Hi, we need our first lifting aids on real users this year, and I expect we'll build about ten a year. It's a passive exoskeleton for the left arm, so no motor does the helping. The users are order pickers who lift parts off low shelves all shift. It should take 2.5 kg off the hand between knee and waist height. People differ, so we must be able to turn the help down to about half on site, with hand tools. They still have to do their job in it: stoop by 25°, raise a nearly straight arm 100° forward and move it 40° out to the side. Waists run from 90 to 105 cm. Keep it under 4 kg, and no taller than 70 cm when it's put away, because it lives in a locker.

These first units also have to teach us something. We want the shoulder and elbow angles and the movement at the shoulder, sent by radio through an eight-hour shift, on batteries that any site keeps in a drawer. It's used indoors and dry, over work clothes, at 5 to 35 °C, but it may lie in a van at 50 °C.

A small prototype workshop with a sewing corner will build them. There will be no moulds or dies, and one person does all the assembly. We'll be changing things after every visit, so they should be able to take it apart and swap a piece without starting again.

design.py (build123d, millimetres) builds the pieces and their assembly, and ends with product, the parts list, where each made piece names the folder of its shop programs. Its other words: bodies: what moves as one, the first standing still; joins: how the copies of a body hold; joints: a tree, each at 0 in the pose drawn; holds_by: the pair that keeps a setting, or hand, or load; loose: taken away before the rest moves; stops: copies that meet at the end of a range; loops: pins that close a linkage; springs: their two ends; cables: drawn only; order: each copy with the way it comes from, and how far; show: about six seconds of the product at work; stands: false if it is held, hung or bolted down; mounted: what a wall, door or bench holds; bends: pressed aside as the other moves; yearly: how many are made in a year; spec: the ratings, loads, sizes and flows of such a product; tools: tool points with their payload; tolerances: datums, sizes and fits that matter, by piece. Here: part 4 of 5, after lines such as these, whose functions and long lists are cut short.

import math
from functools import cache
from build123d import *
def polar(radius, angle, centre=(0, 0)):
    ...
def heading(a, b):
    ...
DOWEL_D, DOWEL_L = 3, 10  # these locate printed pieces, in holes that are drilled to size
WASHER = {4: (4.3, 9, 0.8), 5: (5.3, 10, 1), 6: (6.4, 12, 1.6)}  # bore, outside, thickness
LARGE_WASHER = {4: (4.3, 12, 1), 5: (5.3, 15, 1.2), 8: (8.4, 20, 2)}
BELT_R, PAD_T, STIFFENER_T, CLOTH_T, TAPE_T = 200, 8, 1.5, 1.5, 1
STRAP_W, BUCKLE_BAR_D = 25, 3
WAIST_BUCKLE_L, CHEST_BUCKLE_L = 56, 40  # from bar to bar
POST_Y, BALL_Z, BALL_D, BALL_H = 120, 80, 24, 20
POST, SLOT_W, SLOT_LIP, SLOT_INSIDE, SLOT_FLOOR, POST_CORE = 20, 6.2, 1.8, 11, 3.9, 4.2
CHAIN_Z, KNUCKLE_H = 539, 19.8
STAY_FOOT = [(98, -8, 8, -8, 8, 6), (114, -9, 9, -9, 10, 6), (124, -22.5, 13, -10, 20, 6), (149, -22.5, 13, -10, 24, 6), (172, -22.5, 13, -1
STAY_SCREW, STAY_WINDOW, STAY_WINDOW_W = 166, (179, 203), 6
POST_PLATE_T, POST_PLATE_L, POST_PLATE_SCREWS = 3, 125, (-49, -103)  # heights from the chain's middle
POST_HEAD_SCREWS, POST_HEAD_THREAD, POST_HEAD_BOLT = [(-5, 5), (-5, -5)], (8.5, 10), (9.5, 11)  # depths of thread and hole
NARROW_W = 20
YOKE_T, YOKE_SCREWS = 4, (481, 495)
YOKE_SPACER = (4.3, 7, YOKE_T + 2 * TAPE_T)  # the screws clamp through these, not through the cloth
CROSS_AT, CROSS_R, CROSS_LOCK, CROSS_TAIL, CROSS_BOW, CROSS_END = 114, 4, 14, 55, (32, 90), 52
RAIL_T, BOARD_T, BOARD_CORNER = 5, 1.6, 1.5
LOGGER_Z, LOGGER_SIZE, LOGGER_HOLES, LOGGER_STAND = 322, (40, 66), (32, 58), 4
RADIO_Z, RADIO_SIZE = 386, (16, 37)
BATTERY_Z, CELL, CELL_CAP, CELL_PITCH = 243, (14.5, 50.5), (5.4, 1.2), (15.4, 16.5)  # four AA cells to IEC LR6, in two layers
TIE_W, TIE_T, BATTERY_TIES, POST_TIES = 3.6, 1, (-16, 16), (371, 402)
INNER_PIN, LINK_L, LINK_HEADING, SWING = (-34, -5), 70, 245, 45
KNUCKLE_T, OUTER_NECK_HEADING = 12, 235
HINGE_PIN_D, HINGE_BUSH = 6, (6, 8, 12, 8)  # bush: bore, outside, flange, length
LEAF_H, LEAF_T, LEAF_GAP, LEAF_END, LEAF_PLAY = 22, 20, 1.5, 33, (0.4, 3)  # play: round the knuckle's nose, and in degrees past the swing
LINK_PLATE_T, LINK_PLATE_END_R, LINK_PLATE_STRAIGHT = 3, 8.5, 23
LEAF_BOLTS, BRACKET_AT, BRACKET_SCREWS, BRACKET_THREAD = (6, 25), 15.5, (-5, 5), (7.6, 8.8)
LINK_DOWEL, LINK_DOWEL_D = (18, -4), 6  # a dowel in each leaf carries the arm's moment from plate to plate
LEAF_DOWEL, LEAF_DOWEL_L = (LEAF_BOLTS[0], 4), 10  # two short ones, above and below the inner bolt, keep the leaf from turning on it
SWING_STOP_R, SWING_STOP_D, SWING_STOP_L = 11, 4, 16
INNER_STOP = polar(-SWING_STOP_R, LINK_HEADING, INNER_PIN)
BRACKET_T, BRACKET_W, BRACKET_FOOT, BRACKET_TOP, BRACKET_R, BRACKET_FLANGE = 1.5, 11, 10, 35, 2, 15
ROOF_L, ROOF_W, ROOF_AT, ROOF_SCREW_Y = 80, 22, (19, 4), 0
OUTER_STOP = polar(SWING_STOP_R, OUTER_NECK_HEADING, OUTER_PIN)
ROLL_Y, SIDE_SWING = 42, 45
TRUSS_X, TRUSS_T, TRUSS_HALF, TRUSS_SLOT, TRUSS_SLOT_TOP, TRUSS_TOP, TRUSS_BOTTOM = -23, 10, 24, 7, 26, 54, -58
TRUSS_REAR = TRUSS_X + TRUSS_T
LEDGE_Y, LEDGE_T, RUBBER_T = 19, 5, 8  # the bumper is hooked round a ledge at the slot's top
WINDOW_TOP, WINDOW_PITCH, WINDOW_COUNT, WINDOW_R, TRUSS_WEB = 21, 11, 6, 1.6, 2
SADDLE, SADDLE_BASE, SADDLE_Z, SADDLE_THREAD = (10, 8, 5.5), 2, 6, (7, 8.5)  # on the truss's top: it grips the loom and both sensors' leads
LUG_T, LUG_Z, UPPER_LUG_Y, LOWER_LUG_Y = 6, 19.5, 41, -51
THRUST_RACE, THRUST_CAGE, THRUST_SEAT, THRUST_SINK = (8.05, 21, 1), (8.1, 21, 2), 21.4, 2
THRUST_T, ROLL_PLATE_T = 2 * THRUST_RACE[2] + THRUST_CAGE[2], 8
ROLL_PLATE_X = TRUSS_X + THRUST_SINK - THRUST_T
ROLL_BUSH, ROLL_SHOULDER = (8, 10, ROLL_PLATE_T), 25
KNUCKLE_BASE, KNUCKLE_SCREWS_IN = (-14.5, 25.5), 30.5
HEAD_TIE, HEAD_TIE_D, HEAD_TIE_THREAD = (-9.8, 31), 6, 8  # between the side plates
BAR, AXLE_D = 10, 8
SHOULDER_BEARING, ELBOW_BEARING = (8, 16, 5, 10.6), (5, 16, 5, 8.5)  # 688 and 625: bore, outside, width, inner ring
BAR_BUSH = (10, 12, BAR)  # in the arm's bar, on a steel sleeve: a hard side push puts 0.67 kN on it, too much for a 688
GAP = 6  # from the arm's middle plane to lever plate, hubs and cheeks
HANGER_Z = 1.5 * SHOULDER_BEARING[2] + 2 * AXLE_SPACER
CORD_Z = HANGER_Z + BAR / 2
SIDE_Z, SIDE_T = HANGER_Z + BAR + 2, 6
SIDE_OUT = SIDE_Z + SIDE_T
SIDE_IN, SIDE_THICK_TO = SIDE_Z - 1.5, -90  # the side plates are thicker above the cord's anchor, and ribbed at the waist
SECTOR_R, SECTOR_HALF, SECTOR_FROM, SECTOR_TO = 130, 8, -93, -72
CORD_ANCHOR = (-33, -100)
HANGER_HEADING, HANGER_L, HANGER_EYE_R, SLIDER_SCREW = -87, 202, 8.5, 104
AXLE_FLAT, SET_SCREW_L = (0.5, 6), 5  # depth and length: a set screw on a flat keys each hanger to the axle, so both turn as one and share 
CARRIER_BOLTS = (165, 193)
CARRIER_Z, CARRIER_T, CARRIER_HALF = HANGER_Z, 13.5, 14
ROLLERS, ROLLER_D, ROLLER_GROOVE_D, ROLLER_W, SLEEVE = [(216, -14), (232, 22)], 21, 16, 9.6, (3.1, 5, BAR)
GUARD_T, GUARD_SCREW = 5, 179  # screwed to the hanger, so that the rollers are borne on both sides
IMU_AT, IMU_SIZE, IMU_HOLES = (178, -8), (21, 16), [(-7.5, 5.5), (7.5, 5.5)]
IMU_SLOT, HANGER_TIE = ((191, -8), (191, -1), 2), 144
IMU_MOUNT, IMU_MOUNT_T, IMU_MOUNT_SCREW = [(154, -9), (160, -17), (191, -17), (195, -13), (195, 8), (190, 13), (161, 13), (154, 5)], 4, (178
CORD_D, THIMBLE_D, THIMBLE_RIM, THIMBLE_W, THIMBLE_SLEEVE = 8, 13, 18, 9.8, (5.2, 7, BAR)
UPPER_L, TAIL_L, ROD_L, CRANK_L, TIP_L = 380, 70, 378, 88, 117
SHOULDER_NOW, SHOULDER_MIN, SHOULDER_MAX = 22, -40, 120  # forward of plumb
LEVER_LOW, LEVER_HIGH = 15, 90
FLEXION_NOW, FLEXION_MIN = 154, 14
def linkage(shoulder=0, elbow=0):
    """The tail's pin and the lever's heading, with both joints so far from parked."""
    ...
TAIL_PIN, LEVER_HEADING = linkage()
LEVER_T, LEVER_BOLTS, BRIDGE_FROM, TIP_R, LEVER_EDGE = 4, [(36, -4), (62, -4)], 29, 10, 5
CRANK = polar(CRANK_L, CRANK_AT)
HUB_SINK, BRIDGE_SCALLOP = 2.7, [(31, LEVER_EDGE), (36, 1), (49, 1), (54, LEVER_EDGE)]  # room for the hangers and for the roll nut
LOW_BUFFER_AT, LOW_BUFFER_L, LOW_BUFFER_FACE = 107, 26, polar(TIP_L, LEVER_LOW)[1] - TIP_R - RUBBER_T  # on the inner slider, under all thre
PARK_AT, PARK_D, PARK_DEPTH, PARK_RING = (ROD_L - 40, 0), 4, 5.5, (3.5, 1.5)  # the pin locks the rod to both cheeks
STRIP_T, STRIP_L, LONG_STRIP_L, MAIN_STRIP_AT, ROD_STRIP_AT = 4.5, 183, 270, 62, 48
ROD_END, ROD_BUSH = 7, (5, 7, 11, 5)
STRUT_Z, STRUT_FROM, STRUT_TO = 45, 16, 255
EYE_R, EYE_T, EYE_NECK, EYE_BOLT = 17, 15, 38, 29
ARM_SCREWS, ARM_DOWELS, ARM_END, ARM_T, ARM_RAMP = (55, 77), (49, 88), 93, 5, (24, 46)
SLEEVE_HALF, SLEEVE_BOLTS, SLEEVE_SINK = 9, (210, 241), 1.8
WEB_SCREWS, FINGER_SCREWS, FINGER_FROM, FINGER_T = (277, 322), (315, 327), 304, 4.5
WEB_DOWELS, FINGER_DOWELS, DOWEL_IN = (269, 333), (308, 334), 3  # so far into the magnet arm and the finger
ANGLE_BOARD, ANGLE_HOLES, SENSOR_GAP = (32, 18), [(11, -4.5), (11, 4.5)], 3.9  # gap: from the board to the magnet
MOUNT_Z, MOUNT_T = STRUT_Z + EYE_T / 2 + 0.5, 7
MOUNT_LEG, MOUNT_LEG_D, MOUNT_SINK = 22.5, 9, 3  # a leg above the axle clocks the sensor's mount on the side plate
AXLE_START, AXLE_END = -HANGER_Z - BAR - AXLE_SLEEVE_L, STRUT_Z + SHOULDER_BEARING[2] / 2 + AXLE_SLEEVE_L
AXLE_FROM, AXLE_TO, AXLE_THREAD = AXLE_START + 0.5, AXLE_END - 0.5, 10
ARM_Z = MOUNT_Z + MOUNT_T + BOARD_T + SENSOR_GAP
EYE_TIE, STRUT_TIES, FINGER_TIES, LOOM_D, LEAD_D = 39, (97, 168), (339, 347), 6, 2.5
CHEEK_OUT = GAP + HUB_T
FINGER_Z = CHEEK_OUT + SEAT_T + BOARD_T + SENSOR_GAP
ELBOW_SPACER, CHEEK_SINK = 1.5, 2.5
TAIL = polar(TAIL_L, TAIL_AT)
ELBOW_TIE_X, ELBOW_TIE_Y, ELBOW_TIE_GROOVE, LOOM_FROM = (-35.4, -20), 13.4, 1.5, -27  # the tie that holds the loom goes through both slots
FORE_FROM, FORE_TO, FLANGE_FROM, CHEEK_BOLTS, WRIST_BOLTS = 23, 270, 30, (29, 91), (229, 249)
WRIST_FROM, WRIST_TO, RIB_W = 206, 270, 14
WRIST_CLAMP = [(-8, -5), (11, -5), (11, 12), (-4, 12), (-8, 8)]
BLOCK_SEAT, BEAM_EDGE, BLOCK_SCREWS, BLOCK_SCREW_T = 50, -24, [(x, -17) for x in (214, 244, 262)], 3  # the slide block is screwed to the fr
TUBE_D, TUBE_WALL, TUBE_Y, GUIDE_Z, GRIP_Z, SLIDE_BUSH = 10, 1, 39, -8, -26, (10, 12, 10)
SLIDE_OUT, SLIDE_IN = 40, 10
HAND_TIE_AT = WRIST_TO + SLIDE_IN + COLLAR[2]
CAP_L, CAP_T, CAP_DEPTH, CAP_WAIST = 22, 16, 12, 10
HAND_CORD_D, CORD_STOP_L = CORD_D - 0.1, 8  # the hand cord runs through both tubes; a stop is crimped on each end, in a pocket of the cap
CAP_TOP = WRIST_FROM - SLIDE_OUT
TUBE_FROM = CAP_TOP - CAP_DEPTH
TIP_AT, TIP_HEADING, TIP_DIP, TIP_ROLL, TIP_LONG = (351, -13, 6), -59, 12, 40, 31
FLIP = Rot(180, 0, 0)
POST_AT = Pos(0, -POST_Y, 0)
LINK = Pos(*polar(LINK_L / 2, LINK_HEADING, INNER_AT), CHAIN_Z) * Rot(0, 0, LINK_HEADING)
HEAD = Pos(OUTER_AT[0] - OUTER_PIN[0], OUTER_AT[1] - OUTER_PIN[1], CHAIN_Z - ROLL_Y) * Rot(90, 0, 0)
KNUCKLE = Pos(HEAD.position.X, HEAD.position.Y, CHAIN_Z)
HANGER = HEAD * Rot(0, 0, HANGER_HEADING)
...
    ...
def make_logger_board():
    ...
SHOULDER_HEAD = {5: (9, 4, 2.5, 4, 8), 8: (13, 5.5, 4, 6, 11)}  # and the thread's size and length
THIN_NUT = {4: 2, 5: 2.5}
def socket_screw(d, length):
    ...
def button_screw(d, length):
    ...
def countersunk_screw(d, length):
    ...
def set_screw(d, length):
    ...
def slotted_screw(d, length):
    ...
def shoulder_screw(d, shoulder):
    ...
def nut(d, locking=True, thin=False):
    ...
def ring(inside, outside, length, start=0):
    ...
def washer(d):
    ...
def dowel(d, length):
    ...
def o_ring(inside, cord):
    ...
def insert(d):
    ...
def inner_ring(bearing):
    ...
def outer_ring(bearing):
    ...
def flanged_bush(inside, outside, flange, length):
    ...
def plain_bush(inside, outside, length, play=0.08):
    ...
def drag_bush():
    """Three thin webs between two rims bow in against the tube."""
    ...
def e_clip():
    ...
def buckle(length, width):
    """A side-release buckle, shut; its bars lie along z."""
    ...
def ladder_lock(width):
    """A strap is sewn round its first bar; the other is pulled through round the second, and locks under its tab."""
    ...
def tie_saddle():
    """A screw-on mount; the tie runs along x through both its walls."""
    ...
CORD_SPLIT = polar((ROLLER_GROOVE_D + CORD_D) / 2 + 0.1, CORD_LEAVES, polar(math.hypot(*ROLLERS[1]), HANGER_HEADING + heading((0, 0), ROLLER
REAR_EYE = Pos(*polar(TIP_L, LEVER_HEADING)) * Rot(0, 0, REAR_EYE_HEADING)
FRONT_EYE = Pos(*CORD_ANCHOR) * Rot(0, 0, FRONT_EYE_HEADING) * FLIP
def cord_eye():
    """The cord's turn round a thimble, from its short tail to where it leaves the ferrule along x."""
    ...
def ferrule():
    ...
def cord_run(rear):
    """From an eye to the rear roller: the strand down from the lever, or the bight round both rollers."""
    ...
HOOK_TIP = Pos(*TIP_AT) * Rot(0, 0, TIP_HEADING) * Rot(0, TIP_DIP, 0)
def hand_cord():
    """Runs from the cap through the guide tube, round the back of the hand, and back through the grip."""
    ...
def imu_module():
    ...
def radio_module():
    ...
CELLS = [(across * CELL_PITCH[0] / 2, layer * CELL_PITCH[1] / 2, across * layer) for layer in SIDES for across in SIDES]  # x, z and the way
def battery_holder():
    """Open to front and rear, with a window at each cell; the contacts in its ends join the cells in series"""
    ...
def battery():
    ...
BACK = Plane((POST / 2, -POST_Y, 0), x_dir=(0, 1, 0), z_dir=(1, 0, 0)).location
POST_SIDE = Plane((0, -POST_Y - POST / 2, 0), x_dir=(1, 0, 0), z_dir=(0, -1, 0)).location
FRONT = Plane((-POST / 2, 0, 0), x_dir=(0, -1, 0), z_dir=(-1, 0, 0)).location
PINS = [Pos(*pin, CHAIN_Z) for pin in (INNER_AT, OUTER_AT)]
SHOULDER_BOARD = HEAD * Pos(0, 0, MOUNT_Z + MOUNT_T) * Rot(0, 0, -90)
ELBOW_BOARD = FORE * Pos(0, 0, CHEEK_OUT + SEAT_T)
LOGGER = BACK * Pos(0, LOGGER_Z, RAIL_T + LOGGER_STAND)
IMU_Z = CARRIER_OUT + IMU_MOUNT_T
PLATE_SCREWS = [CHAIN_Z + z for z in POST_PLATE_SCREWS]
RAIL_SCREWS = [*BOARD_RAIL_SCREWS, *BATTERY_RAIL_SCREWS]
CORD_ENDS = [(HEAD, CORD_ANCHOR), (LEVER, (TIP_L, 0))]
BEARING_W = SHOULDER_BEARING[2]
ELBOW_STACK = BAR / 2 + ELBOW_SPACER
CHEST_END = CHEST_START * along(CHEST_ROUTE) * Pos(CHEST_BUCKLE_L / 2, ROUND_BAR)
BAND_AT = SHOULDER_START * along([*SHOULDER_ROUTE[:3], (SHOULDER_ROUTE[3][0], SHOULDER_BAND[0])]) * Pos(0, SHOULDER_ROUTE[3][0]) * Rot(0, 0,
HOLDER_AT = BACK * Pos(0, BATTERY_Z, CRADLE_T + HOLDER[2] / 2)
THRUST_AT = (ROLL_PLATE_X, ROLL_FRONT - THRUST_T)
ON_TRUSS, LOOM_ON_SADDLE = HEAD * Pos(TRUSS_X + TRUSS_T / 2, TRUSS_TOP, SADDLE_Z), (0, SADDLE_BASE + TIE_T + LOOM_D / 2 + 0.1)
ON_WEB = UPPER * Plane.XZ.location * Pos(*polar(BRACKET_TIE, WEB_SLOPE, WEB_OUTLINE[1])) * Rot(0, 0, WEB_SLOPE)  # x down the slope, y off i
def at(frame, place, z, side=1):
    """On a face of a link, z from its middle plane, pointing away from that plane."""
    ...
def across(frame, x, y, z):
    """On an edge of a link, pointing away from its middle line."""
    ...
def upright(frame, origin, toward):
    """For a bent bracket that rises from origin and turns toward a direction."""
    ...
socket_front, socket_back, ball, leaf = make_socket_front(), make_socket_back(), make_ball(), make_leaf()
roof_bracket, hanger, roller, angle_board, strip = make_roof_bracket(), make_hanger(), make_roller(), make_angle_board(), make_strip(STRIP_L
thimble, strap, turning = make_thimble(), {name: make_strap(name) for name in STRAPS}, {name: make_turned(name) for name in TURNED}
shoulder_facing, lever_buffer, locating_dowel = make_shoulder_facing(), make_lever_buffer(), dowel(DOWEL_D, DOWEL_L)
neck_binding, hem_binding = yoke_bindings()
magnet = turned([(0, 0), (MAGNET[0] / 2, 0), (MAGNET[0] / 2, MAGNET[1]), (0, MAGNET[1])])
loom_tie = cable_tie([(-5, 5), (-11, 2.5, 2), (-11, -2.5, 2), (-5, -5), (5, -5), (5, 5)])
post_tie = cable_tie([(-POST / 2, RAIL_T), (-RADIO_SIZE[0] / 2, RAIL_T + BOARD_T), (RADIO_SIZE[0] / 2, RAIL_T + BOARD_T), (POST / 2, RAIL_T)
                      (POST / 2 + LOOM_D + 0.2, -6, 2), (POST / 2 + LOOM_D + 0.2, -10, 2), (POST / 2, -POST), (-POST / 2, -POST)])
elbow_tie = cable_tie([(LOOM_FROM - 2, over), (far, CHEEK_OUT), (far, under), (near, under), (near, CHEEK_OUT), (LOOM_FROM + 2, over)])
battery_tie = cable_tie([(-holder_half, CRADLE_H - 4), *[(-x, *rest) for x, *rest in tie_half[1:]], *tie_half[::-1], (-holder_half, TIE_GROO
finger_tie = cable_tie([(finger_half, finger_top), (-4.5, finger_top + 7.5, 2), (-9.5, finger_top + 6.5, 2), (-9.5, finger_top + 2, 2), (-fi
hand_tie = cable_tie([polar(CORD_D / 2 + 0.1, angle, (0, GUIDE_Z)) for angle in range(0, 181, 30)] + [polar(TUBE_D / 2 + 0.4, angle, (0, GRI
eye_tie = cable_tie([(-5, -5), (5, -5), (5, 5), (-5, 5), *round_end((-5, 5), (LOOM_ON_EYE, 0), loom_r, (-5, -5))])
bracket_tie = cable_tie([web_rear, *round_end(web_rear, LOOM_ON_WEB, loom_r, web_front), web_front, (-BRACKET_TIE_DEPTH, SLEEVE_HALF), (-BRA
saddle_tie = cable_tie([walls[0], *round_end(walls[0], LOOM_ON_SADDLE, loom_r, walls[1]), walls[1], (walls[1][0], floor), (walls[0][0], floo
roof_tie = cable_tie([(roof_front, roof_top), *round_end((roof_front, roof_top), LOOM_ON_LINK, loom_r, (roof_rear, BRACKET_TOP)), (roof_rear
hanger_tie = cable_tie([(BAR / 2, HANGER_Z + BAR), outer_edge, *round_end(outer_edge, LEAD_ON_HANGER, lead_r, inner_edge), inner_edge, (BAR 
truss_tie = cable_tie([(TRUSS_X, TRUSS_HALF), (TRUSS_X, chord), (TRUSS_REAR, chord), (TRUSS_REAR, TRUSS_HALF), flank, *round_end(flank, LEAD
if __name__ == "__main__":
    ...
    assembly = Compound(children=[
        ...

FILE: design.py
        Pos(STAY_FOOT[-1][2], POST_Y, STAY_SCREW) * TO_X * button_screw(4, 16),  # Stay screw-1
        Pos(0, POST_Y) * make_stay_sleeve(),  # Stay sleeve-1
        Pos(0, POST_Y) * make_stay_head(),  # Stay head-1
        FRONT * Pos(0, 0, 2 * TAPE_T) * make_yoke_layer(YOKE_T),  # Yoke-1
        FRONT * Pos(0, 0, YOKE_SPACER[2]) * make_yoke_layer(PAD_T - YOKE_T, True),  # Yoke lining-1
        FRONT * Pos(0, 0, TAPE_T) * make_yoke_layer(TAPE_T),  # Yoke panel-1
        FRONT * make_yoke_cross(),  # Yoke cross-1
        FRONT * neck_binding,  # Neck binding-1
        FRONT * hem_binding,  # Hem binding-1
        *[FRONT * Pos(s * POST_Y, z) * ring(*YOKE_SPACER) for s in SIDES for z in YOKE_SCREWS],  # Yoke spacer
        *[FRONT * Pos(s * POST_Y, z, YOKE_SPACER[2]) * ring(*LARGE_WASHER[4]) for s in SIDES for z in YOKE_SCREWS],  # Yoke washer
        *[FRONT * Pos(POST_Y, z, YOKE_SPACER[2] + LARGE_WASHER[4][2]) * button_screw(4, 12) for z in YOKE_SCREWS],  # Yoke screw
        *[FRONT * Pos(-POST_Y, z, YOKE_SPACER[2] + LARGE_WASHER[4][2]) * button_screw(4, 20) for z in YOKE_SCREWS],  # Stay head screw
        *[either(YOKE_TAB_START, s) * strap["yoke tab"] for s in SIDES],  # Yoke tab
        *[either(YOKE_ADJUSTER, s) * ladder_lock(NARROW_W) for s in SIDES],  # Yoke adjuster
        through(YOKE_ADJUSTER, *YOKE_FALL) * strap["yoke strap"],  # Left yoke strap-1
        either(through(YOKE_ADJUSTER, *YOKE_FALL), -1) * make_strap("yoke strap", -1),  # Right yoke strap-1
        HANG_START * strap["hanging loop"],  # Hanging loop-1
        *[either(BRACE_START, s) * strap["brace"] for s in SIDES],  # Brace
        CROSS_START * strap["cross loop"],  # Left cross loop-1
        either(CROSS_START, -1) * make_strap("cross loop", -1),  # Right cross loop-1
        *[either(CROSS_ADJUSTER, s) * ladder_lock(NARROW_W) for s in SIDES],  # Cross adjuster
        *[either(through(CROSS_ADJUSTER, CROSS_TAIL), s) * strap["cross strap"] for s in SIDES],  # Cross strap
        SHOULDER_START * make_shoulder_layer(0, PAD_T),  # Left shoulder pad-1
        either(SHOULDER_START, -1) * make_shoulder_layer(0, PAD_T, -1),  # Right shoulder pad-1
        SHOULDER_START * make_shoulder_layer(COVER_OFF, TAPE_T),  # Left shoulder cover-1
        either(SHOULDER_START, -1) * make_shoulder_layer(COVER_OFF, TAPE_T, -1),  # Right shoulder cover-1
        SHOULDER_START * shoulder_binding(),  # Left shoulder binding-1
        either(SHOULDER_START, -1) * shoulder_binding(-1),  # Right shoulder binding-1
        BAND_AT * make_shoulder_band(),  # Left shoulder band-1
        either(BAND_AT, -1) * make_shoulder_band(-1),  # Right shoulder band-1
        *[either(CHEST * Pos(0, -COVER_OFF - TAPE_T) * Plane.XZ.location, s) * shoulder_facing for s in SIDES],  # Shoulder facing
        PULL_START * strap["pull loop"],  # Pull loop-1
        *[either(PAD_LOOP_START, s) * strap["pad loop"] for s in SIDES],  # Pad loop
        *[either(LOWER_ADJUSTER, s) * ladder_lock(STRAP_W) for s in SIDES],  # Strap adjuster
        through(LOWER_ADJUSTER, *LOWER_FALL) * strap["lower strap"],  # Left lower strap-1
        either(through(LOWER_ADJUSTER, *LOWER_FALL), -1) * make_strap("lower strap", -1),  # Right lower strap-1
        *[either(CHEST_START, s) * strap["chest strap"] for s in SIDES],  # Chest strap
        CHEST_END * buckle(CHEST_BUCKLE_L, STRAP_W),  # Chest buckle-1
        *[either(LIFTER_START, s) * strap["lifter tail"] for s in SIDES],  # Lifter tail
        *[either(LIFTER_ADJUSTER, s) * ladder_lock(NARROW_W) for s in SIDES],  # Lifter adjuster
        *[either(through(LIFTER_ADJUSTER, *LIFTER_TAIL), s) * strap["lifter strap"] for s in SIDES],  # Lifter strap
        POST_SIDE * Pos(0, CHAIN_Z, POST_PLATE_T) * make_head_pad(),  # Head pad-1
        WRAP_START * strap["head wrap"],  # Head wrap-1
        POST_AT * Pos(0, 0, CHAIN_Z) * make_post_head(),  # Post head-1
        BACK * Pos(0, CHAIN_Z) * make_post_rear_plate(),  # Post rear plate-1

        POST_SIDE * Pos(0, CHAIN_Z) * make_post_side_plate(),  # Post side plate-1
        *[face * Pos(0, z, POST_PLATE_T) * socket_screw(4, 8) for face in (BACK, POST_SIDE) for z in PLATE_SCREWS],  # Post plate screw
        *[POST_SIDE * Pos(x, CHAIN_Z + z, POST_PLATE_T) * button_screw(4, 10) for x, z in POST_HEAD_SCREWS],  # Post head screw
        BACK * Pos(0, CHAIN_Z, POST_PLATE_T) * washer(6),  # Post head washer-1
        BACK * Pos(0, CHAIN_Z, POST_PLATE_T + WASHER[6][2]) * button_screw(6, 12),  # Post head bolt-1
        BACK * make_board_rail(),  # Board rail-1
        BACK * make_battery_rail(),  # Battery rail-1
        *[BACK * Pos(0, z, RAIL_T) * button_screw(4, 10) for z in RAIL_SCREWS],  # Rail screw
        LOGGER * make_logger_board(),  # Logger board-1
        *[LOGGER * Pos(*p) * insert(2.5) for p in LOGGER_SCREWS],  # Logger insert
        *[LOGGER * Pos(*p, BOARD_T) * socket_screw(2.5, 6) for p in LOGGER_SCREWS],  # Logger screw
        BACK * Pos(0, RADIO_Z, RAIL_T) * radio_module(),  # Radio module-1
        *[BACK * Pos(0, z + TIE_W / 2) * FROM_Y * post_tie for z in POST_TIES],  # Post tie
        HOLDER_AT * battery_holder(),  # Battery holder-1
        *[HOLDER_AT * Pos(x, 0, z) * Rot(-90 * way, 0, 0) * battery() for x, z, way in CELLS],  # Battery
        *[BACK * Pos(0, BATTERY_Z + z + TIE_W / 2) * FROM_Y * battery_tie for z in BATTERY_TIES],  # Battery tie
        *[at(pin, (0, 0), KNUCKLE_H / 2, s) * flanged_bush(*HINGE_BUSH) for pin in PINS for s in SIDES],  # Hinge bush
        *[LINK * Rot(0, turn, 0) * leaf for turn in (0, 180)],  # Hinge leaf
        LINK * Pos(0, 0, LEAF_H / 2) * make_stop_plate(),  # Stop plate-1
        LINK * Pos(0, 0, -HINGE_SPAN / 2) * make_link_plate(),  # Link plate-1
        *[frame * Pos(*p, HINGE_SPAN / 2 - SWING_STOP_L) * dowel(SWING_STOP_D, SWING_STOP_L) for frame, p in ((POST_AT * Pos(0, 0, CHAIN_Z), INNER_STOP), (KNUCKLE, OUTER_STOP))],  # Stop dowel
        *[LINK * Pos(*p, -HINGE_SPAN / 2) * dowel(LINK_DOWEL_D, HINGE_SPAN) for p in LINK_DOWELS],  # Link dowel
        *[at(LINK, p, HINGE_SPAN / 2 - LEAF_DOWEL_L, s) * dowel(LINK_DOWEL_D, LEAF_DOWEL_L) for p in LEAF_DOWELS for s in SIDES],  # Leaf dowel
        *[at(LINK, p, HINGE_SPAN / 2, s) * socket_screw(3, 8) for s in SIDES for p in LINK_SCREWS],  # Link screw
        across(LINK, 0, -LEAF_OUT, 0) * make_leaf_splice(),  # Leaf splice-1
        *[across(LINK, x, LEAF_OUT, 0) * Rot(0, 0, 45) * slotted_screw(4, 25) for x, _ in LEAF_HOLES],  # Leaf bolt
        *[upright(LINK, (s * BRACKET_AT, LEAF_OUT + BRACKET_T / 2, -BRACKET_FOOT), (0, -1, 0)) * roof_bracket for s in SIDES],  # Roof bracket
        *[across(LINK, s * BRACKET_AT, LEAF_OUT + BRACKET_T, z) * button_screw(4, 8) for s in SIDES for z in BRACKET_SCREWS],  # Bracket screw
        LINK * Pos(0, 0, BRACKET_TOP) * make_roof(),  # Roof-1
        *[LINK * Pos(s * BRACKET_AT, ROOF_SCREW_Y, BRACKET_TOP + LINK_PLATE_T) * button_screw(3, 10) for s in SIDES],  # Roof screw
        *[LINK * Pos(s * BRACKET_AT, ROOF_SCREW_Y, BRACKET_TOP - BRACKET_T) * FLIP * nut(3) for s in SIDES],  # Roof nut
        LINK * facing_x(-TIE_W / 2).location * roof_tie,  # Roof tie-1
        *[pin * Pos(0, 0, -HINGE_SPAN / 2) * turning["hinge pin"] for pin in PINS],  # Hinge pin
        *[LINK * Pos(s * LINK_L / 2, 0, HINGE_SPAN / 2 + 0.15) * Rot(0, 0, 90) * e_clip() for s in (-1, 1)],  # Hinge clip
        KNUCKLE * make_outer_knuckle(),  # Outer knuckle-1
        KNUCKLE * facing_x(ROLL_FRONT).location * make_roll_plate(),  # Roll plate-1
        upright(KNUCKLE, (ROLL_FRONT - BRACKET_T / 2, KNUCKLE_SCREWS_IN, -BRACKET_FOOT), (1, 0, 0)) * make_cable_arch(),  # Cable arch-1
        *[KNUCKLE * Pos(ROLL_FRONT - BRACKET_T, KNUCKLE_SCREWS_IN, z) * FROM_X * button_screw(5, 20) for z in BRACKET_SCREWS],  # Knuckle screw
        KNUCKLE * Pos(ROLL_PLATE_X, 0, 0) * FROM_X * plain_bush(*ROLL_BUSH),  # Roll bush-1
        *[KNUCKLE * Pos(x + far, 0, 0) * TO_X * ring(*THRUST_RACE) for x in THRUST_AT for far in (0, THRUST_T - THRUST_RACE[2])],  # Thrust washer
        *[KNUCKLE * Pos(x + THRUST_RACE[2], 0, 0) * TO_X * ring(*THRUST_CAGE) for x in THRUST_AT],  # Thrust cage
        KNUCKLE * Pos(THRUST_AT[1], 0, 0) * FROM_X * ring(*LARGE_WASHER[8]),  # Roll cap washer-1
        KNUCKLE * Pos(THRUST_AT[1] - LARGE_WASHER[8][2], 0, 0) * FROM_X * shoulder_screw(ROLL_BUSH[0], ROLL_SHOULDER),  # Roll screw-1
        KNUCKLE * Pos(TRUSS_REAR, 0, 0) * TO_X * washer(6),  # Roll washer-1
        KNUCKLE * Pos(TRUSS_REAR + WASHER[6][2], 0, 0) * TO_X * nut(6),  # Roll nut-1
        KNUCKLE * Pos(ROLL_FRONT - 1, *ROLL_STOP) * TO_X * turning["roll stop"],  # Roll stop-1
        HEAD * make_truss(),  # Truss-1
        HEAD * Pos(0, 0, -RUBBER_T / 2) * make_bumper(),  # Bumper-1
        *[HEAD * facing_x(TRUSS_REAR).location * Pos(ROLL_Y, s * BUFFER_Z) * Rot(0, 0, 90 - 90 * s) * lever_buffer for s in SIDES],  # Lever buffer
        HANGER * Pos(LOW_BUFFER_AT, LOW_BUFFER_FACE, -BUFFER_Z) * TO_Y * make_low_buffer(),  # Low buffer-1
        HEAD * facing_y(WINDOW_TOP + TIE_W / 2).location * truss_tie,  # Truss tie-1
        ON_TRUSS * TO_Y * tie_saddle(),  # Loom saddle-1
        ON_TRUSS * Pos(0, SADDLE_BASE) * TO_Y * countersunk_screw(3, 8),  # Saddle screw-1
        ON_TRUSS * Pos(0, 0, -TIE_W / 2) * saddle_tie,  # Saddle tie-1
        HEAD * make_side_plate(),  # Outer side plate-1
        HEAD * make_side_plate(-1),  # Inner side plate-1
        *[HEAD * Pos(TRUSS_REAR + LUG_T, UPPER_LUG_Y, s * LUG_Z) * TO_X * button_screw(4, 12) for s in SIDES],  # Upper lug screw
        *[HEAD * Pos(TRUSS_X, LOWER_LUG_Y, s * LUG_Z) * FROM_X * button_screw(4, 16) for s in SIDES],  # Lower lug screw
        *[HEAD * Pos(TRUSS_REAR + LUG_T, LOWER_LUG_Y, s * LUG_Z) * TO_X * insert(4) for s in SIDES],  # Lug insert
        HEAD * Pos(*HEAD_TIE, -SIDE_IN) * make_head_tie(),  # Head tie-1
        *[at(HEAD, HEAD_TIE, SIDE_OUT, s) * socket_screw(3, 14) for s in SIDES],  # Tie screw
        HANGER * Pos(0, 0, AXLE_FROM) * make_axle(),  # Axle-1
        at(HEAD, (0, 0), -AXLE_START, -1) * ring(*LARGE_WASHER[5]),  # Axle washer-1
        at(HEAD, (0, 0), LARGE_WASHER[5][2] - AXLE_START, -1) * button_screw(5, 10),  # Axle screw-1
        *[at(HEAD, (0, 0), GAP + BEARING_W, s) * turning["axle spacer"] for s in SIDES],  # Axle spacer
        HEAD * Pos(0, 0, -GAP) * turning["bar sleeve"],  # Bar sleeve-1
        UPPER * Pos(0, 0, -BAR / 2) * plain_bush(*BAR_BUSH, play=0.04),  # Bar bush-1
        *[at(HEAD, (0, 0), z, s) * turning["axle sleeve"] for s, z in ((1, STRUT_Z + BEARING_W / 2), (-1, HANGER_Z + BAR))],  # Axle sleeve
        at(HEAD, (0, 0), HANGER_Z + BAR) * turning["strut spacer"],  # Strut spacer-1
        *[HEAD * Pos(0, 0, z) * inner_ring(SHOULDER_BEARING) for z in (GAP, -GAP - BEARING_W, STRUT_Z - BEARING_W / 2)],  # Shoulder inner ring
        *[HEAD * Pos(0, 0, z) * outer_ring(SHOULDER_BEARING) for z in (GAP, -GAP - BEARING_W, STRUT_Z - BEARING_W / 2)],  # Shoulder outer ring
        SHOULDER_BOARD * Pos(0, 0, -MOUNT_T) * make_shoulder_mount(),  # Shoulder mount-1
        at(HEAD, (0, 0), AXLE_END) * washer(5),  # Mount washer-1
        at(HEAD, (0, 0), AXLE_END + WASHER[5][2]) * button_screw(5, 10),  # Mount screw-1
        at(HEAD, (0, MOUNT_LEG), SIDE_OUT) * insert(3),  # Leg insert-1
        at(HEAD, (0, MOUNT_LEG), MOUNT_Z + MOUNT_T - MOUNT_SINK) * socket_screw(3, 30),  # Leg screw-1
        *[board * angle_board for board in (SHOULDER_BOARD, ELBOW_BOARD)],  # Angle board
        *[SHOULDER_BOARD * Pos(*p) * insert(2.5) for p in ANGLE_HOLES],  # Mount insert
        *[SHOULDER_BOARD * Pos(*p, BOARD_T) * socket_screw(2.5, 6) for p in ANGLE_HOLES],  # Shoulder board screw
        *[HANGER * Pos(0, 0, z) * hanger for z in (HANGER_Z, -HANGER_Z - BAR)],  # Hanger
        *[HANGER * Pos(AXLE_FLAT[0] - AXLE_D / 2 - SET_SCREW_L, 0, s * CORD_Z) * FROM_X * set_screw(4, SET_SCREW_L) for s in SIDES],  # Hanger screw
        HANGER * facing_x(HANGER_TIE).location * hanger_tie,  # Hanger tie-1
        HANGER * make_slider(1),  # Outer slider-1
        HANGER * make_slider(-1),  # Inner slider-1
        *[at(HANGER, (SLIDER_SCREW, 0), SIDE_Z, s) * countersunk_screw(3, 10) for s in SIDES],  # Slider screw
        *[at(HANGER, (SECTOR_R, 0), SIDE_OUT, s) * washer(5) for s in SIDES],  # Sector washer
        *[at(HANGER, (SECTOR_R, 0), SIDE_OUT + WASHER[5][2], s) * socket_screw(5, 16) for s in SIDES],  # Sector screw
        HANGER * make_carrier(),  # Outer carrier-1
        HANGER * make_carrier(-1),  # Inner carrier-1
        *[across(HANGER, x, CARRIER_HALF, s * CORD_Z) * socket_screw(4, 35) for s in SIDES for x in CARRIER_BOLTS],  # Carrier bolt
        *[across(HANGER, x, -CARRIER_HALF, s * CORD_Z) * nut(4) for s in SIDES for x in CARRIER_BOLTS],  # Carrier nut
        HANGER * Pos(0, 0, CARRIER_Z - GUARD_T) * make_guard(),  # Guard-1
        HANGER * Pos(0, 0, GUARD_T - CARRIER_Z) * make_guard(-1),  # Inner guard-1
        *[at(HANGER, p, CARRIER_Z, s) * insert(3) for s in SIDES for p in ROLLERS],  # Guard insert
        *[at(HANGER, (GUARD_SCREW, 0), CARRIER_Z - GUARD_T, s) * FLIP * button_screw(3, 10) for s in SIDES],  # Guard screw
        *[at(HANGER, p, CARRIER_Z, s) * turning["roller sleeve"] for s in SIDES for p in ROLLERS],  # Roller sleeve
        *[at(HANGER, p, CORD_Z - ROLLER_W / 2, s) * roller for s in SIDES for p in ROLLERS],  # Roller
        *[at(HANGER, p, CARRIER_OUT, s) * socket_screw(3, 18) for s in SIDES for p in ROLLERS],  # Roller screw
        HANGER * Pos(0, 0, CARRIER_OUT) * make_imu_mount(),  # IMU mount-1
        at(HANGER, IMU_MOUNT_SCREW, CARRIER_OUT) * insert(3),  # Carrier insert-1
        at(HANGER, IMU_MOUNT_SCREW, IMU_Z) * socket_screw(3, 8),  # IMU mount screw-1
        at(HANGER, IMU_AT, IMU_Z) * imu_module(),  # IMU module-1
        *[at(HANGER, p, IMU_Z) * insert(2.5) for p in IMU_SCREWS],  # IMU insert
        *[at(HANGER, p, IMU_Z + BOARD_T) * socket_screw(2.5, 5) for p in IMU_SCREWS],  # IMU screw
        *[at(frame, p, HANGER_Z, s) * turning["thimble sleeve"] for frame, p in CORD_ENDS for s in SIDES],  # Thimble sleeve
        *[at(frame, p, CORD_Z - THIMBLE_W / 2, s) * thimble for frame, p in CORD_ENDS for s in SIDES],  # Thimble
        *[at(HEAD, CORD_ANCHOR, SIDE_OUT, s) * button_screw(5, 25) for s in SIDES],  # Cord screw
        *[at(HEAD, CORD_ANCHOR, HANGER_Z + BAR, s) * ring(*LARGE_WASHER[5]) for s in SIDES],  # Cord washer
        *[at(HEAD, CORD_ANCHOR, HANGER_Z, s) * FLIP * nut(5) for s in SIDES],  # Cord nut
        *[HEAD * Pos(0, 0, s * CORD_Z) * eye * cord_eye() for eye in (FRONT_EYE, REAR_EYE) for s in SIDES],  # Cord eye
        *[HEAD * Pos(0, 0, s * CORD_Z) * eye * ferrule() for eye in (FRONT_EYE, REAR_EYE) for s in SIDES],  # Cord ferrule
        *[HEAD * Pos(0, 0, s * CORD_Z) * cord_run(False) for s in SIDES],  # Cord bight
        *[HEAD * Pos(0, 0, s * CORD_Z) * cord_run(True) for s in SIDES],  # Cord strand
        LEVER * Pos(0, 0, GAP) * make_lever_plate(),  # Lever plate-1
        LEVER * make_outer_hub(),  # Outer hub-1
        LEVER * make_inner_hub(),  # Inner hub-1
        *[at(LEVER, p, CHEEK_OUT - HUB_SINK, -1) * button_screw(4, 25) for p in LEVER_BOLTS],  # Hub bolt
        *[at(LEVER, p, CHEEK_OUT - THIN_NUT[4]) * nut(4, False, True) for p in LEVER_BOLTS],  # Hub nut
        LEVER * Pos(0, 0, GAP + LEVER_T) * make_tip_pad(),  # Tip pad-1
        LEVER * Pos(TIP_L, 0, -TIP_SEAT) * make_tip_spacer(),  # Tip spacer-1
        at(LEVER, (TIP_L, 0), GAP + LEVER_T) * turning["pad sleeve"],  # Pad sleeve-1
        at(LEVER, (TIP_L, 0), -HANGER_Z) * turning["spacer sleeve"],  # Spacer sleeve-1
        *[at(LEVER, (TIP_L, 0), HANGER_Z + BAR, s) * washer(5) for s in SIDES],  # Tip washer
        at(LEVER, (TIP_L, 0), HANGER_Z + BAR + WASHER[5][2], -1) * socket_screw(5, 60),  # Tip bolt-1
        at(LEVER, (TIP_L, 0), HANGER_Z + BAR + WASHER[5][2]) * nut(5),  # Tip nut-1
        LEVER * Pos(*CRANK, GAP) * FLIP * make_crank_screw(),  # Crank screw-1
        at(LEVER, CRANK, GAP + 0.15, -1) * e_clip(),  # Crank clip-1
        at(LEVER, CRANK, GAP + LEVER_T) * nut(5, False, True),  # Crank nut-1
        ROD * make_rod(),  # Rod-1
        *[at(ROD, (x, 0), BAR / 2, s) * flanged_bush(*ROD_BUSH) for x in (0, ROD_L) for s in SIDES],  # Rod bush
        ROD * Pos(ROD_STRIP_AT, BAR / 2) * make_strip(LONG_STRIP_L),  # Long strip-1
        ROD * Pos(ROD_STRIP_AT, -BAR / 2) * FLIP * strip,  # Edge strip-1
        UPPER * make_main_bar(),  # Main bar-1
        *[UPPER * Pos(MAIN_STRIP_AT, s * BAR / 2) * Rot(90 - 90 * s, 0, 0) * strip for s in SIDES],  # Edge strip
        UPPER * make_fold_buffer(),  # Fold buffer-1
        *[UPPER * Pos(x, 0, (BAR - DOWEL_L) / 2) * locating_dowel for x in WEB_DOWELS],  # Dowel
        *[UPPER * Pos(x, 0, z + DOWEL_IN - DOWEL_L) * locating_dowel for xs, z in ((ARM_DOWELS, STRUT_Z + BAR / 2), (FINGER_DOWELS, FINGER_Z)) for x in xs],  # Dowel
        UPPER * Pos(0, 0, STRUT_Z) * make_strut(),  # Strut-1
        UPPER * Pos(0, 0, STRUT_Z) * make_strut_eye(),  # Strut eye-1
        across(UPPER, EYE_BOLT, -EYE_T / 2, STRUT_Z) * button_screw(3, 20),  # Eye bolt-1
        across(UPPER, EYE_BOLT, EYE_T / 2, STRUT_Z) * nut(3),  # Eye nut-1
        UPPER * make_strut_bracket(),  # Strut bracket-1
        *[across(UPPER, x, SLEEVE_SINK - SLEEVE_HALF, STRUT_Z) * button_screw(4, 25) for x in SLEEVE_BOLTS],  # Sleeve bolt
        *[across(UPPER, x, SLEEVE_HALF, STRUT_Z) * nut(4) for x in SLEEVE_BOLTS],  # Sleeve nut
        *[at(UPPER, (x, 0), BAR / 2) * FLIP * insert(4) for x in WEB_SCREWS],  # Web insert
        *[at(UPPER, (x, 0), BAR / 2, -1) * button_screw(4, 16) for x in WEB_SCREWS],  # Web screw
        UPPER * make_magnet_arm(),  # Magnet arm-1
        *[at(UPPER, (x, 0), STRUT_Z + BAR / 2 + ARM_T) * washer(4) for x in ARM_SCREWS],  # Arm washer
        *[at(UPPER, (x, 0), STRUT_Z + BAR / 2 + ARM_T + WASHER[4][2]) * socket_screw(4, 12) for x in ARM_SCREWS],  # Arm screw
        UPPER * Pos(0, 0, FINGER_Z) * make_finger(),  # Magnet finger-1
        *[at(UPPER, (x, 0), FINGER_Z) * insert(3) for x in FINGER_SCREWS],  # Finger insert
        *[at(UPPER, (x, 0), FINGER_Z + FINGER_T) * button_screw(3, 8) for x in FINGER_SCREWS],  # Finger screw
        *[UPPER * Pos(x, 0, z) * magnet for x, z in ((0, ARM_Z), (UPPER_L, FINGER_Z))],  # Magnet
        *[UPPER * Pos(x, 0, STRUT_Z) * Rot(turn, 0, 0) * Plane.YZ.location * loom_tie for x, turn in zip(STRUT_TIES, (0, -90))],  # Loom tie
        UPPER * Pos(0, 0, STRUT_Z) * facing_x(EYE_TIE).location * eye_tie,  # Eye tie-1
        ON_WEB * facing_x(-TIE_W / 2).location * bracket_tie,  # Bracket tie-1
        *[UPPER * facing_x(x).location * finger_tie for x in FINGER_TIES],  # Finger tie
        at(UPPER, (UPPER_L, 0), ELBOW_STACK + BEARING_W + ELBOW_SPACER) * shoulder_screw(5, 25),  # Elbow screw-1
        at(UPPER, (UPPER_L, 0), ELBOW_STACK + BEARING_W + ELBOW_SPACER, -1) * washer(4),  # Elbow washer-1
        at(UPPER, (UPPER_L, 0), ELBOW_STACK + BEARING_W + ELBOW_SPACER + WASHER[4][2], -1) * nut(4),  # Elbow nut-1
        *[at(FORE, (0, 0), z, s) * turning["elbow spacer"] for s in SIDES for z in (BAR / 2, ELBOW_STACK + BEARING_W)],  # Elbow spacer
        *[at(FORE, (0, 0), ELBOW_STACK, s) * inner_ring(ELBOW_BEARING) for s in SIDES],  # Elbow inner ring
        *[at(FORE, (0, 0), ELBOW_STACK, s) * outer_ring(ELBOW_BEARING) for s in SIDES],  # Elbow outer ring
        FORE * make_cheek(1),  # Outer cheek-1
        FORE * make_cheek(-1),  # Inner cheek-1
        FORE * make_forearm_bar(),  # Forearm bar-1
        *[at(FORE, (x, 0), CHEEK_OUT - CHEEK_SINK) * button_screw(4, 30) for x in CHEEK_BOLTS],  # Cheek bolt
        *[at(FORE, (x, 0), CHEEK_OUT, -1) * nut(4) for x in CHEEK_BOLTS],  # Cheek nut
        at(FORE, TAIL, CHEEK_OUT - 2) * shoulder_screw(5, 25),  # Tail screw-1
        at(FORE, TAIL, CHEEK_OUT, -1) * washer(4),  # Tail washer-1
        at(FORE, TAIL, CHEEK_OUT + WASHER[4][2], -1) * nut(4),  # Tail nut-1
        FORE * Pos(*PARK_HOLE, -CHEEK_OUT) * turning["park pin"],  # Park pin-1
        *[FORE * Pos(*p, -GAP - PARK_RING[1] / 2) * o_ring(*PARK_RING) for p in PIN_HOLES],  # Park ring
        FORE * Pos(0, ELBOW_TIE_Y + TIE_W) * FROM_Y * elbow_tie,  # Elbow tie-1
        FORE * Pos(0, 0, CHEEK_OUT) * make_elbow_seat(),  # Elbow seat-1
        *[at(FORE, p, CHEEK_OUT) * insert(2.5) for p in ANGLE_HOLES],  # Cheek insert
        *[ELBOW_BOARD * Pos(*p, BOARD_T) * socket_screw(2.5, 10) for p in ANGLE_HOLES],  # Elbow board screw
        FORE * make_wrist_frame(),  # Wrist frame-1
        FORE * make_slide_block(),  # Slide block-1
        *[across(FORE, x, BLOCK_SEAT, z) * insert(3) for x, z in BLOCK_SCREWS],  # Block insert
        *[across(FORE, x, BLOCK_SEAT + BLOCK_SCREW_T, z) * button_screw(3, 8) for x, z in BLOCK_SCREWS],  # Block screw

        *[across(FORE, x, WRIST_CLAMP[0][0], 0) * button_screw(4, 25) for x in WRIST_BOLTS],  # Wrist bolt
        *[across(FORE, x, WRIST_CLAMP[1][0], 0) * nut(4) for x in WRIST_BOLTS],  # Wrist nut
        *[FORE * Pos(x, TUBE_Y, GRIP_Z) * TO_X * plain_bush(*SLIDE_BUSH, play=0.15) for x in (WRIST_FROM, WRIST_TO - SLIDE_BUSH[2])],  # Slide bush
        FORE * Pos(WRIST_FROM, TUBE_Y, GUIDE_Z) * TO_X * drag_bush(),  # Drag bush-1
        FORE * Pos(TUBE_FROM, TUBE_Y, GRIP_Z) * make_grip(),  # Grip-1
        FORE * Pos(WRIST_TO + SLIDE_IN, TUBE_Y, GRIP_Z) * TO_X * turning["stop collar"],  # Stop collar-1
        FORE * Pos(TUBE_FROM, TUBE_Y, GUIDE_Z) * make_guide_tube(),  # Guide tube-1
        FORE * make_end_cap(),  # End cap-1
        FORE * hand_cord(),  # Hand cord-1
        FORE * HOOK_TIP * TO_X * Rot(0, 0, TIP_ROLL) * Pos(-TIP_AXIS) * make_hook_tip(),  # Hook tip-1
        *[FORE * Pos(CAP_TOP - CAP_L, TUBE_Y, z) * TO_X * ring(HAND_CORD_D, TUBE_D, CORD_STOP_L) for z in (GUIDE_Z, GRIP_Z)],  # Cord stop
        FORE * Pos(HAND_TIE_AT, TUBE_Y, 0) * Plane.YZ.location * hand_tie,  # Hand tie-1
    ])


# ---------------------------------------------------------------- product


def copies(name, *numbers):
    """copies("Nut", 3) is Nut-1 to Nut-3; copies("Nut", 3, 4) is Nut-3 and Nut-4."""
    first, last = numbers if len(numbers) == 2 else (1, *numbers)
    return [f"{name}-{k}" for k in range(first, last + 1)]


def ones(*names):
    return [f"{name}-1" for name in names]


def twins(*names):
    """Both copies of each piece."""
    return [copy for name in names for copy in copies(name, 2)]


def handed(*names):
    """The left and the right piece of each name."""
    return [f"{side} {name}" for name in names for side in ("Left", "Right")]


def point(frame, *place):
    return [round(v, 3) for v in (frame * Pos(*place)).position]


def way(frame, *direction):
    return [round(v, 5) for v in (frame * Pos(*direction)).position - frame.position]


def made(material, finish, *names):
    return {name: {"folder": name.lower().replace(" ", "_"), "material": material, "finish": finish} for name in names}


def bought(what, *names, **more):
    return {name: {"bought": what, **more} for name in names}


def screws(what, *names):
    return bought(what, *names, finish=STEEL)


def shoulder_bought(d, shoulder, *names, finish="zinc steel"):
    m, thread = SHOULDER_HEAD[d][3:]
    threads = [{"male": True, "d": m, "pitch": {4: 0.7, 6: 1}[m], "from": [0, 0, -shoulder], "to": [0, 0, -shoulder - thread]}]
    return bought(f"shoulder screw {d} x {shoulder}, M{m}, 12.9", *names, material="alloy steel 42CrMo4", finish=finish, threads=threads)


def large_washers(d, *names):
    return bought("large washer {} x {} x {}".format(*LARGE_WASHER[d]), *names, material="stainless steel 304", finish=STEEL)


def pairs(a, b, how):
    """Joins each of a to the b in the same place, or to the only one."""
    return [[first, b if isinstance(b, str) else b[k], how] for k, first in enumerate(a)]


def put(names, direction=None, travel=40, **more):
    return {"put": [names] if isinstance(names, str) else names, **({"from": list(direction), "travel": travel} if direction else {}), **more}


def group(name, *steps):
    return {"group": name, "steps": list(steps)}


def hinge(name, on, moves, place, axis, **more):
    return {"name": name, "type": "hinge", "on": on, "moves": moves, "at": list(place), "axis": list(axis), **more}


def lead(d, finish, *points):
    """A cable through (body, frame, place, direction), each in the frame named."""
    return {"d": d, "finish": finish, "through": [[body, point(frame, *place), way(frame, *direction)] for body, frame, place, direction in points]}


def bearing(joint, k):
    return [f"{joint} inner ring-{k}", f"{joint} outer ring-{k}"]


OUT, IN, UP, DOWN, FORWARD, REAR = (0, -1, 0), (0, 1, 0), (0, 0, 1), (0, 0, -1), (-1, 0, 0), (1, 0, 0)
BLUE, BLACK, WEBBING, ALUMINIUM, STEEL = "#3a4c70 plastic", "#232325 plastic", "#1d1d20 fabric", "aluminium", "stainless steel"
ALLOY = "aluminium 6061-T6"
BUSH = dict(material="acetal (POM)", finish="#4a4a4c plastic")
HARD = dict(material="bearing steel 100Cr6", finish="steel")
NYLON = dict(material="PA6", finish=BLACK)
CORD = dict(material="rubber NR", finish="#e6e0d2 fabric")
SPRING_CORD = "elastic cord 8 mm with crimped eyes, 90 N at 40% stretch"
ELBOW_RANGE, SHOULDER_RANGE = [FLEXION_MIN - FLEXION_NOW, 0], [SHOULDER_MIN - SHOULDER_NOW, SHOULDER_MAX - SHOULDER_NOW]
OUTER_RANGE = [LINK_HEADING - OUTER_NECK_HEADING + s * SWING for s in (-1, 1)]
PRELOAD_RANGE = [HANGER_HEADING - SECTOR_TO, HANGER_HEADING - SECTOR_FROM]
LEVER_RANGE = [round(LEVER_HEADING - end, 2) for end in (LEVER_HIGH, HANGER_HEADING + LEVER_LOW)]
ELBOW_OPEN = -101  # with the elbow so far open, the shoulder meets both its stops just before the lever meets its own
EYES_HANGING = {f"cord eye {k}": -40 for k in (1, 2)}  # plumb, with the lever at its lowest
GUARDS = ones("Guard", "Inner guard")
TERMINAL_X, TERMINAL_Z = -LOGGER_SIZE[0] / 2 + 1.5, BOARD_T + 3
BATTERY_POLES, RADIO_POLE = (20.32, 17.78), 8.89
PLUG = (-ANGLE_BOARD[0] / 2 + 1, 0, BOARD_T + 1.5)
LOOM_Z, LOOM_ON_POST = CHEEK_OUT + LOOM_D / 2 + 0.1, (2, (POST + LOOM_D) / 2 + 0.1)
LOOM_START = ("forearm", FORE, (LOOM_FROM, 10, LOOM_Z), (0, 1, 0))
LOOM_SPLICE = ("head", ON_TRUSS, (*LOOM_ON_SADDLE, TIE_W / 2), (0, 0, -1))


def pose(seconds, shoulder, elbow, others):
    lever = linkage(shoulder, elbow)[1]
    now, parked = (heading(polar(TIP_L, angle), CORD_SPLIT) for angle in (lever, LEVER_HEADING))
    eyes = {f"cord eye {k}": round(lever - LEVER_HEADING - now + parked) for k in (1, 2)}
    return {"move": {"post foot": 0, "shoulder": shoulder, "elbow": elbow, **eyes, **others}, "seconds": seconds}


def hanger_copies(side, k):
    singles = [f"{name}-{k}" for name in ("Hanger", "Hanger screw", "Slider screw", "Sector washer", "Sector screw", "Guard screw")]
    return [*singles, GUARDS[k - 1], *ones(f"{side} slider", f"{side} carrier"), *[c for name in ("Carrier bolt", "Carrier nut", "Guard insert", "Roller sleeve", "Roller screw") for c in copies(name, 2 * k - 1, 2 * k)]]


def belt_steps(side, k, outward, inward):
    return group(f"{side} pad", put(f"{side} stiffener-1"), put(f"{side} hip pad-1", inward), put(f"{side} belt cover-1", outward), put(f"{side} binding-1", in_place="wound"),
                 put([f"Belt patch-{k}", f"{side} flap-1", f"Waist strap-{k}"], outward),
                 put(ones(f"{side} rear backing", f"{side} front backing"), outward), put(ones(f"{side} rear tape", f"{side} front tape"), outward), put(f"Waist adjuster-{k}", along=f"Waist strap-{k}"))


def socket_steps(name, k, side):
    outward, inward, both = way(socket_at(side), 0, -1, 0), way(socket_at(side), 0, 1, 0), lambda piece: copies(piece, 2 * k - 1, 2 * k)
    return [group(f"socket front {k}", put(f"Socket front-{k}"), put(both("Socket insert"), inward, 10)), group(f"socket back {k}", put(f"Socket back-{k}"), put(both("Belt insert"), inward, 10)),
            put(f"@socket back {k}", inward), put(f"@socket front {k}", outward), put(both("Pinch spring"), inward, 20), put(both("Pinch screw"), inward),
            belt_steps(name, k, (0, -side, 0), (0, side, 0)), put(f"@{name} pad", inward, 20), put(both("Socket washer"), inward, 15), put(both("Socket screw"), inward, 20)]


def shoulder_steps(name, k, side):
    pad, cover, binding, slanted, lower, yoke, loop = ones(*(f"{name} {piece}" for piece in ("shoulder pad", "shoulder cover", "shoulder binding", "shoulder band", "lower strap", "yoke strap", "cross loop")))
    outward, off_chest = (0, -side, 0), way(CHEST, 0, -1, 0)
    return [group(f"{name} shoulder", put(pad), put(cover, outward, 80), put(binding, in_place="wound"), put(slanted, UP), put(f"Shoulder facing-{k}", off_chest),
                  put(f"Pad loop-{k}", off_chest), put(f"Strap adjuster-{k}", along=f"Pad loop-{k}")),
            put(f"@{name} shoulder", FORWARD), put(f"Lifter tail-{k}", UP), put(f"Lifter adjuster-{k}", along=f"Lifter tail-{k}"), put([f"Lifter strap-{k}", lower], in_place="threaded"), put(f"Brace-{k}", REAR, 10),
            put(yoke, in_place="threaded"), put(loop, REAR), put(f"Cross adjuster-{k}", along=loop), put(f"Cross strap-{k}", in_place="threaded")]


def carrier_steps(side, k, outward, inward):
    both = lambda name: copies(name, 2 * k - 1, 2 * k)
    return [group(f"guard {k}", put(GUARDS[k - 1]), put(both("Guard insert"), outward, 10)),
            group(f"hanger {k}", put(f"{side} carrier-1"), *([put("Carrier insert-1", outward, 10)] if k == 1 else []), put(f"Hanger-{k}", inward), put(both("Carrier bolt"), way(HANGER, 0, 1, 0)), put(both("Carrier nut"), way(HANGER, 0, -1, 0), 15),
                  put(both("Roller sleeve"), inward), put(both("Roller"), inward), put(f"@guard {k}", inward), put(both("Roller screw"), outward), put(f"Guard screw-{k}", inward), put(f"{side} slider-1", outward), put(f"Slider screw-{k}", outward),
                  *([put("Low buffer-1", way(HANGER, 0, 1, 0))] if k == 2 else [])),
            group(f"side plate {k}", put(f"{side} side plate-1"), put(f"Lug insert-{k}", REAR, 10), *([put("Leg insert-1", outward, 10)] if k == 1 else []), put(f"Cord screw-{k}", outward), put(f"Cord washer-{k}", inward), put(f"Thimble sleeve-{k}", inward), put(f"Thimble-{k}", inward), put(f"Cord nut-{k}", inward))]


product = {
    "name": "Passive arm exoskeleton for lifting",
    "yearly": 10,
    # Screws without a lock nut are set with threadlocker in metal, and only snug in brass inserts
    "pieces": {
        **made("fabric", "#19191c fabric", *handed("hip pad", "shoulder pad"), "Back pad", "Yoke lining", "Head pad"),  # spacer mesh
        **made("ABS", BLACK, "Left stiffener", "Right stiffener"),
        **made("fabric", "#5f605b fabric", "Left belt cover", "Right belt cover", "Left flap", "Right flap", "Belt patch", *handed("shoulder cover"), "Yoke panel", "Back flap"),
        **made("fabric", "#28282b fabric", "Back cover", "Back facing", "Yoke cross", "Shoulder facing", *handed("shoulder band"), "Stay sleeve"),
        **made("fabric", "#e8b020 fabric", "Hook tip"),
        **made("fabric", "#ccd3df fabric", "Left rear tape", "Right rear tape", "Left front tape", "Right front tape"),
        **made("fabric", WEBBING, "Waist strap", "Front strap", "Back strap", "Back loop", "Yoke", "Chest strap", "Lifter strap", "Lifter tail", "Pull loop", "Pad loop",
               "Yoke tab", "Hanging loop", "Brace", "Head wrap", "Cross strap", *handed("lower strap", "yoke strap", "cross loop"),
               "Left rear backing", "Right rear backing", "Left front backing", "Right front backing"),
        **made("PETG", BLACK, "Socket back", "Socket front", "Stay foot", "Stay head", "Strut eye"),
        **made("PETG", BLUE, "Ball", "Post anchor", "Board rail", "Battery rail", "Outer side plate", "Inner side plate", "Shoulder mount", "Outer slider", "Inner slider", "Outer carrier", "Inner carrier",
               "Guard", "Inner guard", "IMU mount", "Outer hub", "Inner hub", "Tip pad", "Tip spacer", "Long strip", "Edge strip", "Strut bracket", "Magnet arm", "Magnet finger", "Outer cheek", "Inner cheek", "Elbow seat", "Wrist frame", "Slide block", "End cap"),
        **made("aluminium 6063-T6", "black anodised", "Post"),
        **made(ALLOY, ALUMINIUM, "Stay", "Post head", "Post rear plate", "Post side plate", "Hinge leaf", "Roof", "Outer knuckle", "Truss", "Head tie", "Hanger", "Main bar", "Strut", "Guide tube", "Stop collar"),
        **made(ALLOY, "grey anodised", "Grip"),
        **made("aluminium 7075-T6", ALUMINIUM, "Roll plate", "Lever plate", "Rod", "Forearm bar"),
        **made("stainless steel 304", STEEL, "Link plate", "Stop plate", "Leaf splice", "Roof bracket", "Cable arch"),
        **made("stainless steel 420", STEEL, "Hinge pin", "Roll stop", "Park pin", "Crank screw", "Bar sleeve"),  # bar sold tempered, yield 600 MPa
        **made("stainless steel 303", STEEL, "Ball sleeve", "Axle spacer", "Axle sleeve", "Strut spacer", "Elbow spacer", "Roller sleeve", "Thimble sleeve", "Spacer sleeve", "Pad sleeve"),
        **made("hardened shaft steel", "steel", "Axle"),
        **made("acetal (POM)", "#dcdcd8 plastic", "Thimble", "Roller"),
        **made("rubber", "black rubber", "Bumper", "Fold buffer", "Lever buffer", "Low buffer"),
        **made("FR4", "#7a3a8c plastic", "Angle board"),
        **made("FR4", "#2f8a48 plastic", "Logger board"),
        **screws("ISO4762 M2.5x5", "IMU screw"),
        **screws("ISO4762 M2.5x6", "Logger screw", "Shoulder board screw"),
        **screws("ISO4762 M2.5x10", "Elbow board screw"),
        **screws("ISO4762 M3x8", "IMU mount screw", "Link screw"),
        **screws("ISO4762 M3x14", "Tie screw"),
        **screws("ISO4762 M3x18", "Roller screw"),
        **screws("ISO4762 M3x30", "Leg screw"),
        **screws("ISO4762 M4x8", "Post plate screw"),
        **screws("ISO4762 M4x12", "Arm screw"),
        **screws("ISO4762 M4x20", "Pinch screw"),
        **screws("ISO4762 M4x35", "Carrier bolt"),
        **screws("ISO4762 M5x16", "Sector screw"),
        **screws("ISO4762 M5x60", "Tip bolt"),
        **bought("ISO4762 M6x35", "Ball screw"),  # class 12.9
        **screws("ISO7380 M3x8", "Finger screw", "Block screw"),
        **screws("ISO7380 M3x10", "Roof screw", "Guard screw"),
        **screws("ISO7380 M3x20", "Eye bolt"),
        **screws("ISO7380 M4x8", "Socket screw", "Bracket screw"),
        **screws("ISO7380 M4x10", "Post anchor screw", "Post head screw", "Rail screw"),
        **screws("ISO7380 M4x12", "Upper lug screw", "Yoke screw"),
        **screws("ISO7380 M4x16", "Stay screw", "Lower lug screw", "Web screw"),
        **screws("ISO7380 M4x20", "Stay head screw"),
        **bought("ISO7380 M4x25", "Sleeve bolt", "Wrist bolt", "Hub bolt"),
        **bought("ISO7380 M4x30", "Cheek bolt"),
        **screws("ISO7380 M5x10", "Axle screw", "Mount screw"),
        **screws("ISO7380 M5x20", "Knuckle screw"),
        **screws("ISO7380 M5x25", "Cord screw"),
        **screws("ISO7380 M6x12", "Post head bolt"),
        **screws("ISO10642 M3x8", "Saddle screw"),
        **screws("ISO10642 M3x10", "Slider screw"),
        **bought("ISO4026 M4x5", "Hanger screw"),
        **bought("slotted cheese head screw ISO 1207 M4 x 25", "Leaf bolt", material="stainless steel 304", finish=STEEL, threads=[{"male": True, "d": 4, "pitch": 0.7, "from": [0, 0, 0], "to": [0, 0, -25]}]),
        **shoulder_bought(ROLL_BUSH[0], ROLL_SHOULDER, "Roll screw"),
        **shoulder_bought(5, 25, "Elbow screw", "Tail screw", finish="blackened steel"),
        **bought("ISO10511 M3", "Roof nut", "Eye nut"),
        **bought("ISO10511 M4", "Carrier nut", "Sleeve nut", "Elbow nut", "Cheek nut", "Tail nut", "Wrist nut"),
        **bought("ISO7040 M5", "Cord nut", "Tip nut"),
        **bought("ISO7040 M6", "Roll nut"),
        **bought("ISO4035 M4", "Hub nut"),
        **bought("ISO4035 M5", "Crank nut"),
        **bought("ISO4032 M6", "Ball nut"),
        **bought("ISO7089 M4", "Arm washer", "Elbow washer", "Tail washer"),
        **bought("ISO7089 M5", "Sector washer", "Tip washer", "Mount washer"),
        **bought("ISO7089 M6", "Ball washer", "Post head washer", "Roll washer"),
        **large_washers(4, "Yoke washer", "Socket washer"),
        **large_washers(5, "Axle washer", "Cord washer"),
        **large_washers(8, "Roll cap washer"),
        **bought("spacer 4.3 x 7 x 6", "Yoke spacer", material=ALLOY, finish=ALUMINIUM),
        **bought("INSERT M2.5x4", "Logger insert", "Mount insert", "IMU insert", "Cheek insert"),
        **bought("INSERT M3x4", "Guard insert", "Carrier insert", "Finger insert", "Leg insert", "Block insert"),
        **bought("INSERT M4x6", "Socket insert", "Belt insert", "Lug insert", "Web insert"),
        **bought("DIN6799 4", "Hinge clip", "Crank clip"),
        **bought("four disc springs DIN 2093 A8 in series, 2.4 free, 210 N as fitted", "Pinch spring", material="spring steel", finish="blackened steel"),
        **bought("ISO2338 3x10", "Dowel"),
        **bought("hardened dowel ISO 8734 4 x 16", "Stop dowel", **HARD),
        **bought("hardened dowel ISO 8734 6 x 28", "Link dowel", **HARD),
        **bought("hardened dowel ISO 8734 6 x 10", "Leaf dowel", **HARD),
        **bought("ORING 3.5x1.5", "Park ring"),
        **bought("MAGNET 6x2.5", "Magnet"),  # magnetised across its diameter
        **bought("BEARING 688", "Shoulder inner ring", "Shoulder outer ring"),
        **bought("BEARING 625", "Elbow inner ring", "Elbow outer ring"),
        **bought("thrust bearing washer AS 0821", "Thrust washer", **HARD),
        **bought("needle thrust bearing AXK 0821", "Thrust cage", **HARD),
        **bought("slot nut M4 for a 6 mm slot", "Slot nut", material="mild steel S235", finish="zinc steel", threads=[{"male": False, "d": 4, "pitch": 0.7, "from": [0, 0, -SLOT_LIP], "to": [0, 0, -5.1]}]),
        **bought("flanged wrapped bush 6 x 8 x 8, lined with PTFE", "Hinge bush", material="phosphor bronze", finish="bronze"),
        **bought("flanged polymer bush 5 x 7 x 5", "Rod bush", **BUSH),
        **bought("polymer bush 8 x 10 x 8", "Roll bush", **BUSH),
        **bought("wrapped bush 10 x 12 x 10, lined with PTFE", "Slide bush", "Bar bush", material="phosphor bronze", finish="bronze"),
        **bought("preloaded polymer bush 10 x 12 x 10 with spring webs, 2 N of drag", "Drag bush", flexible=True, **NYLON),
        **bought("side-release buckle for 38 mm webbing", "Waist buckle", **NYLON),
        **bought("side-release buckle for 25 mm webbing", "Chest buckle", **NYLON),
        **bought("ladder lock for 50 mm webbing", "Back adjuster", **NYLON),
        **bought("ladder lock for 38 mm webbing", "Waist adjuster", **NYLON),
        **bought("ladder lock for 25 mm webbing", "Strap adjuster", **NYLON),
        **bought("ladder lock for 20 mm webbing", "Lifter adjuster", "Yoke adjuster", "Cross adjuster", **NYLON),
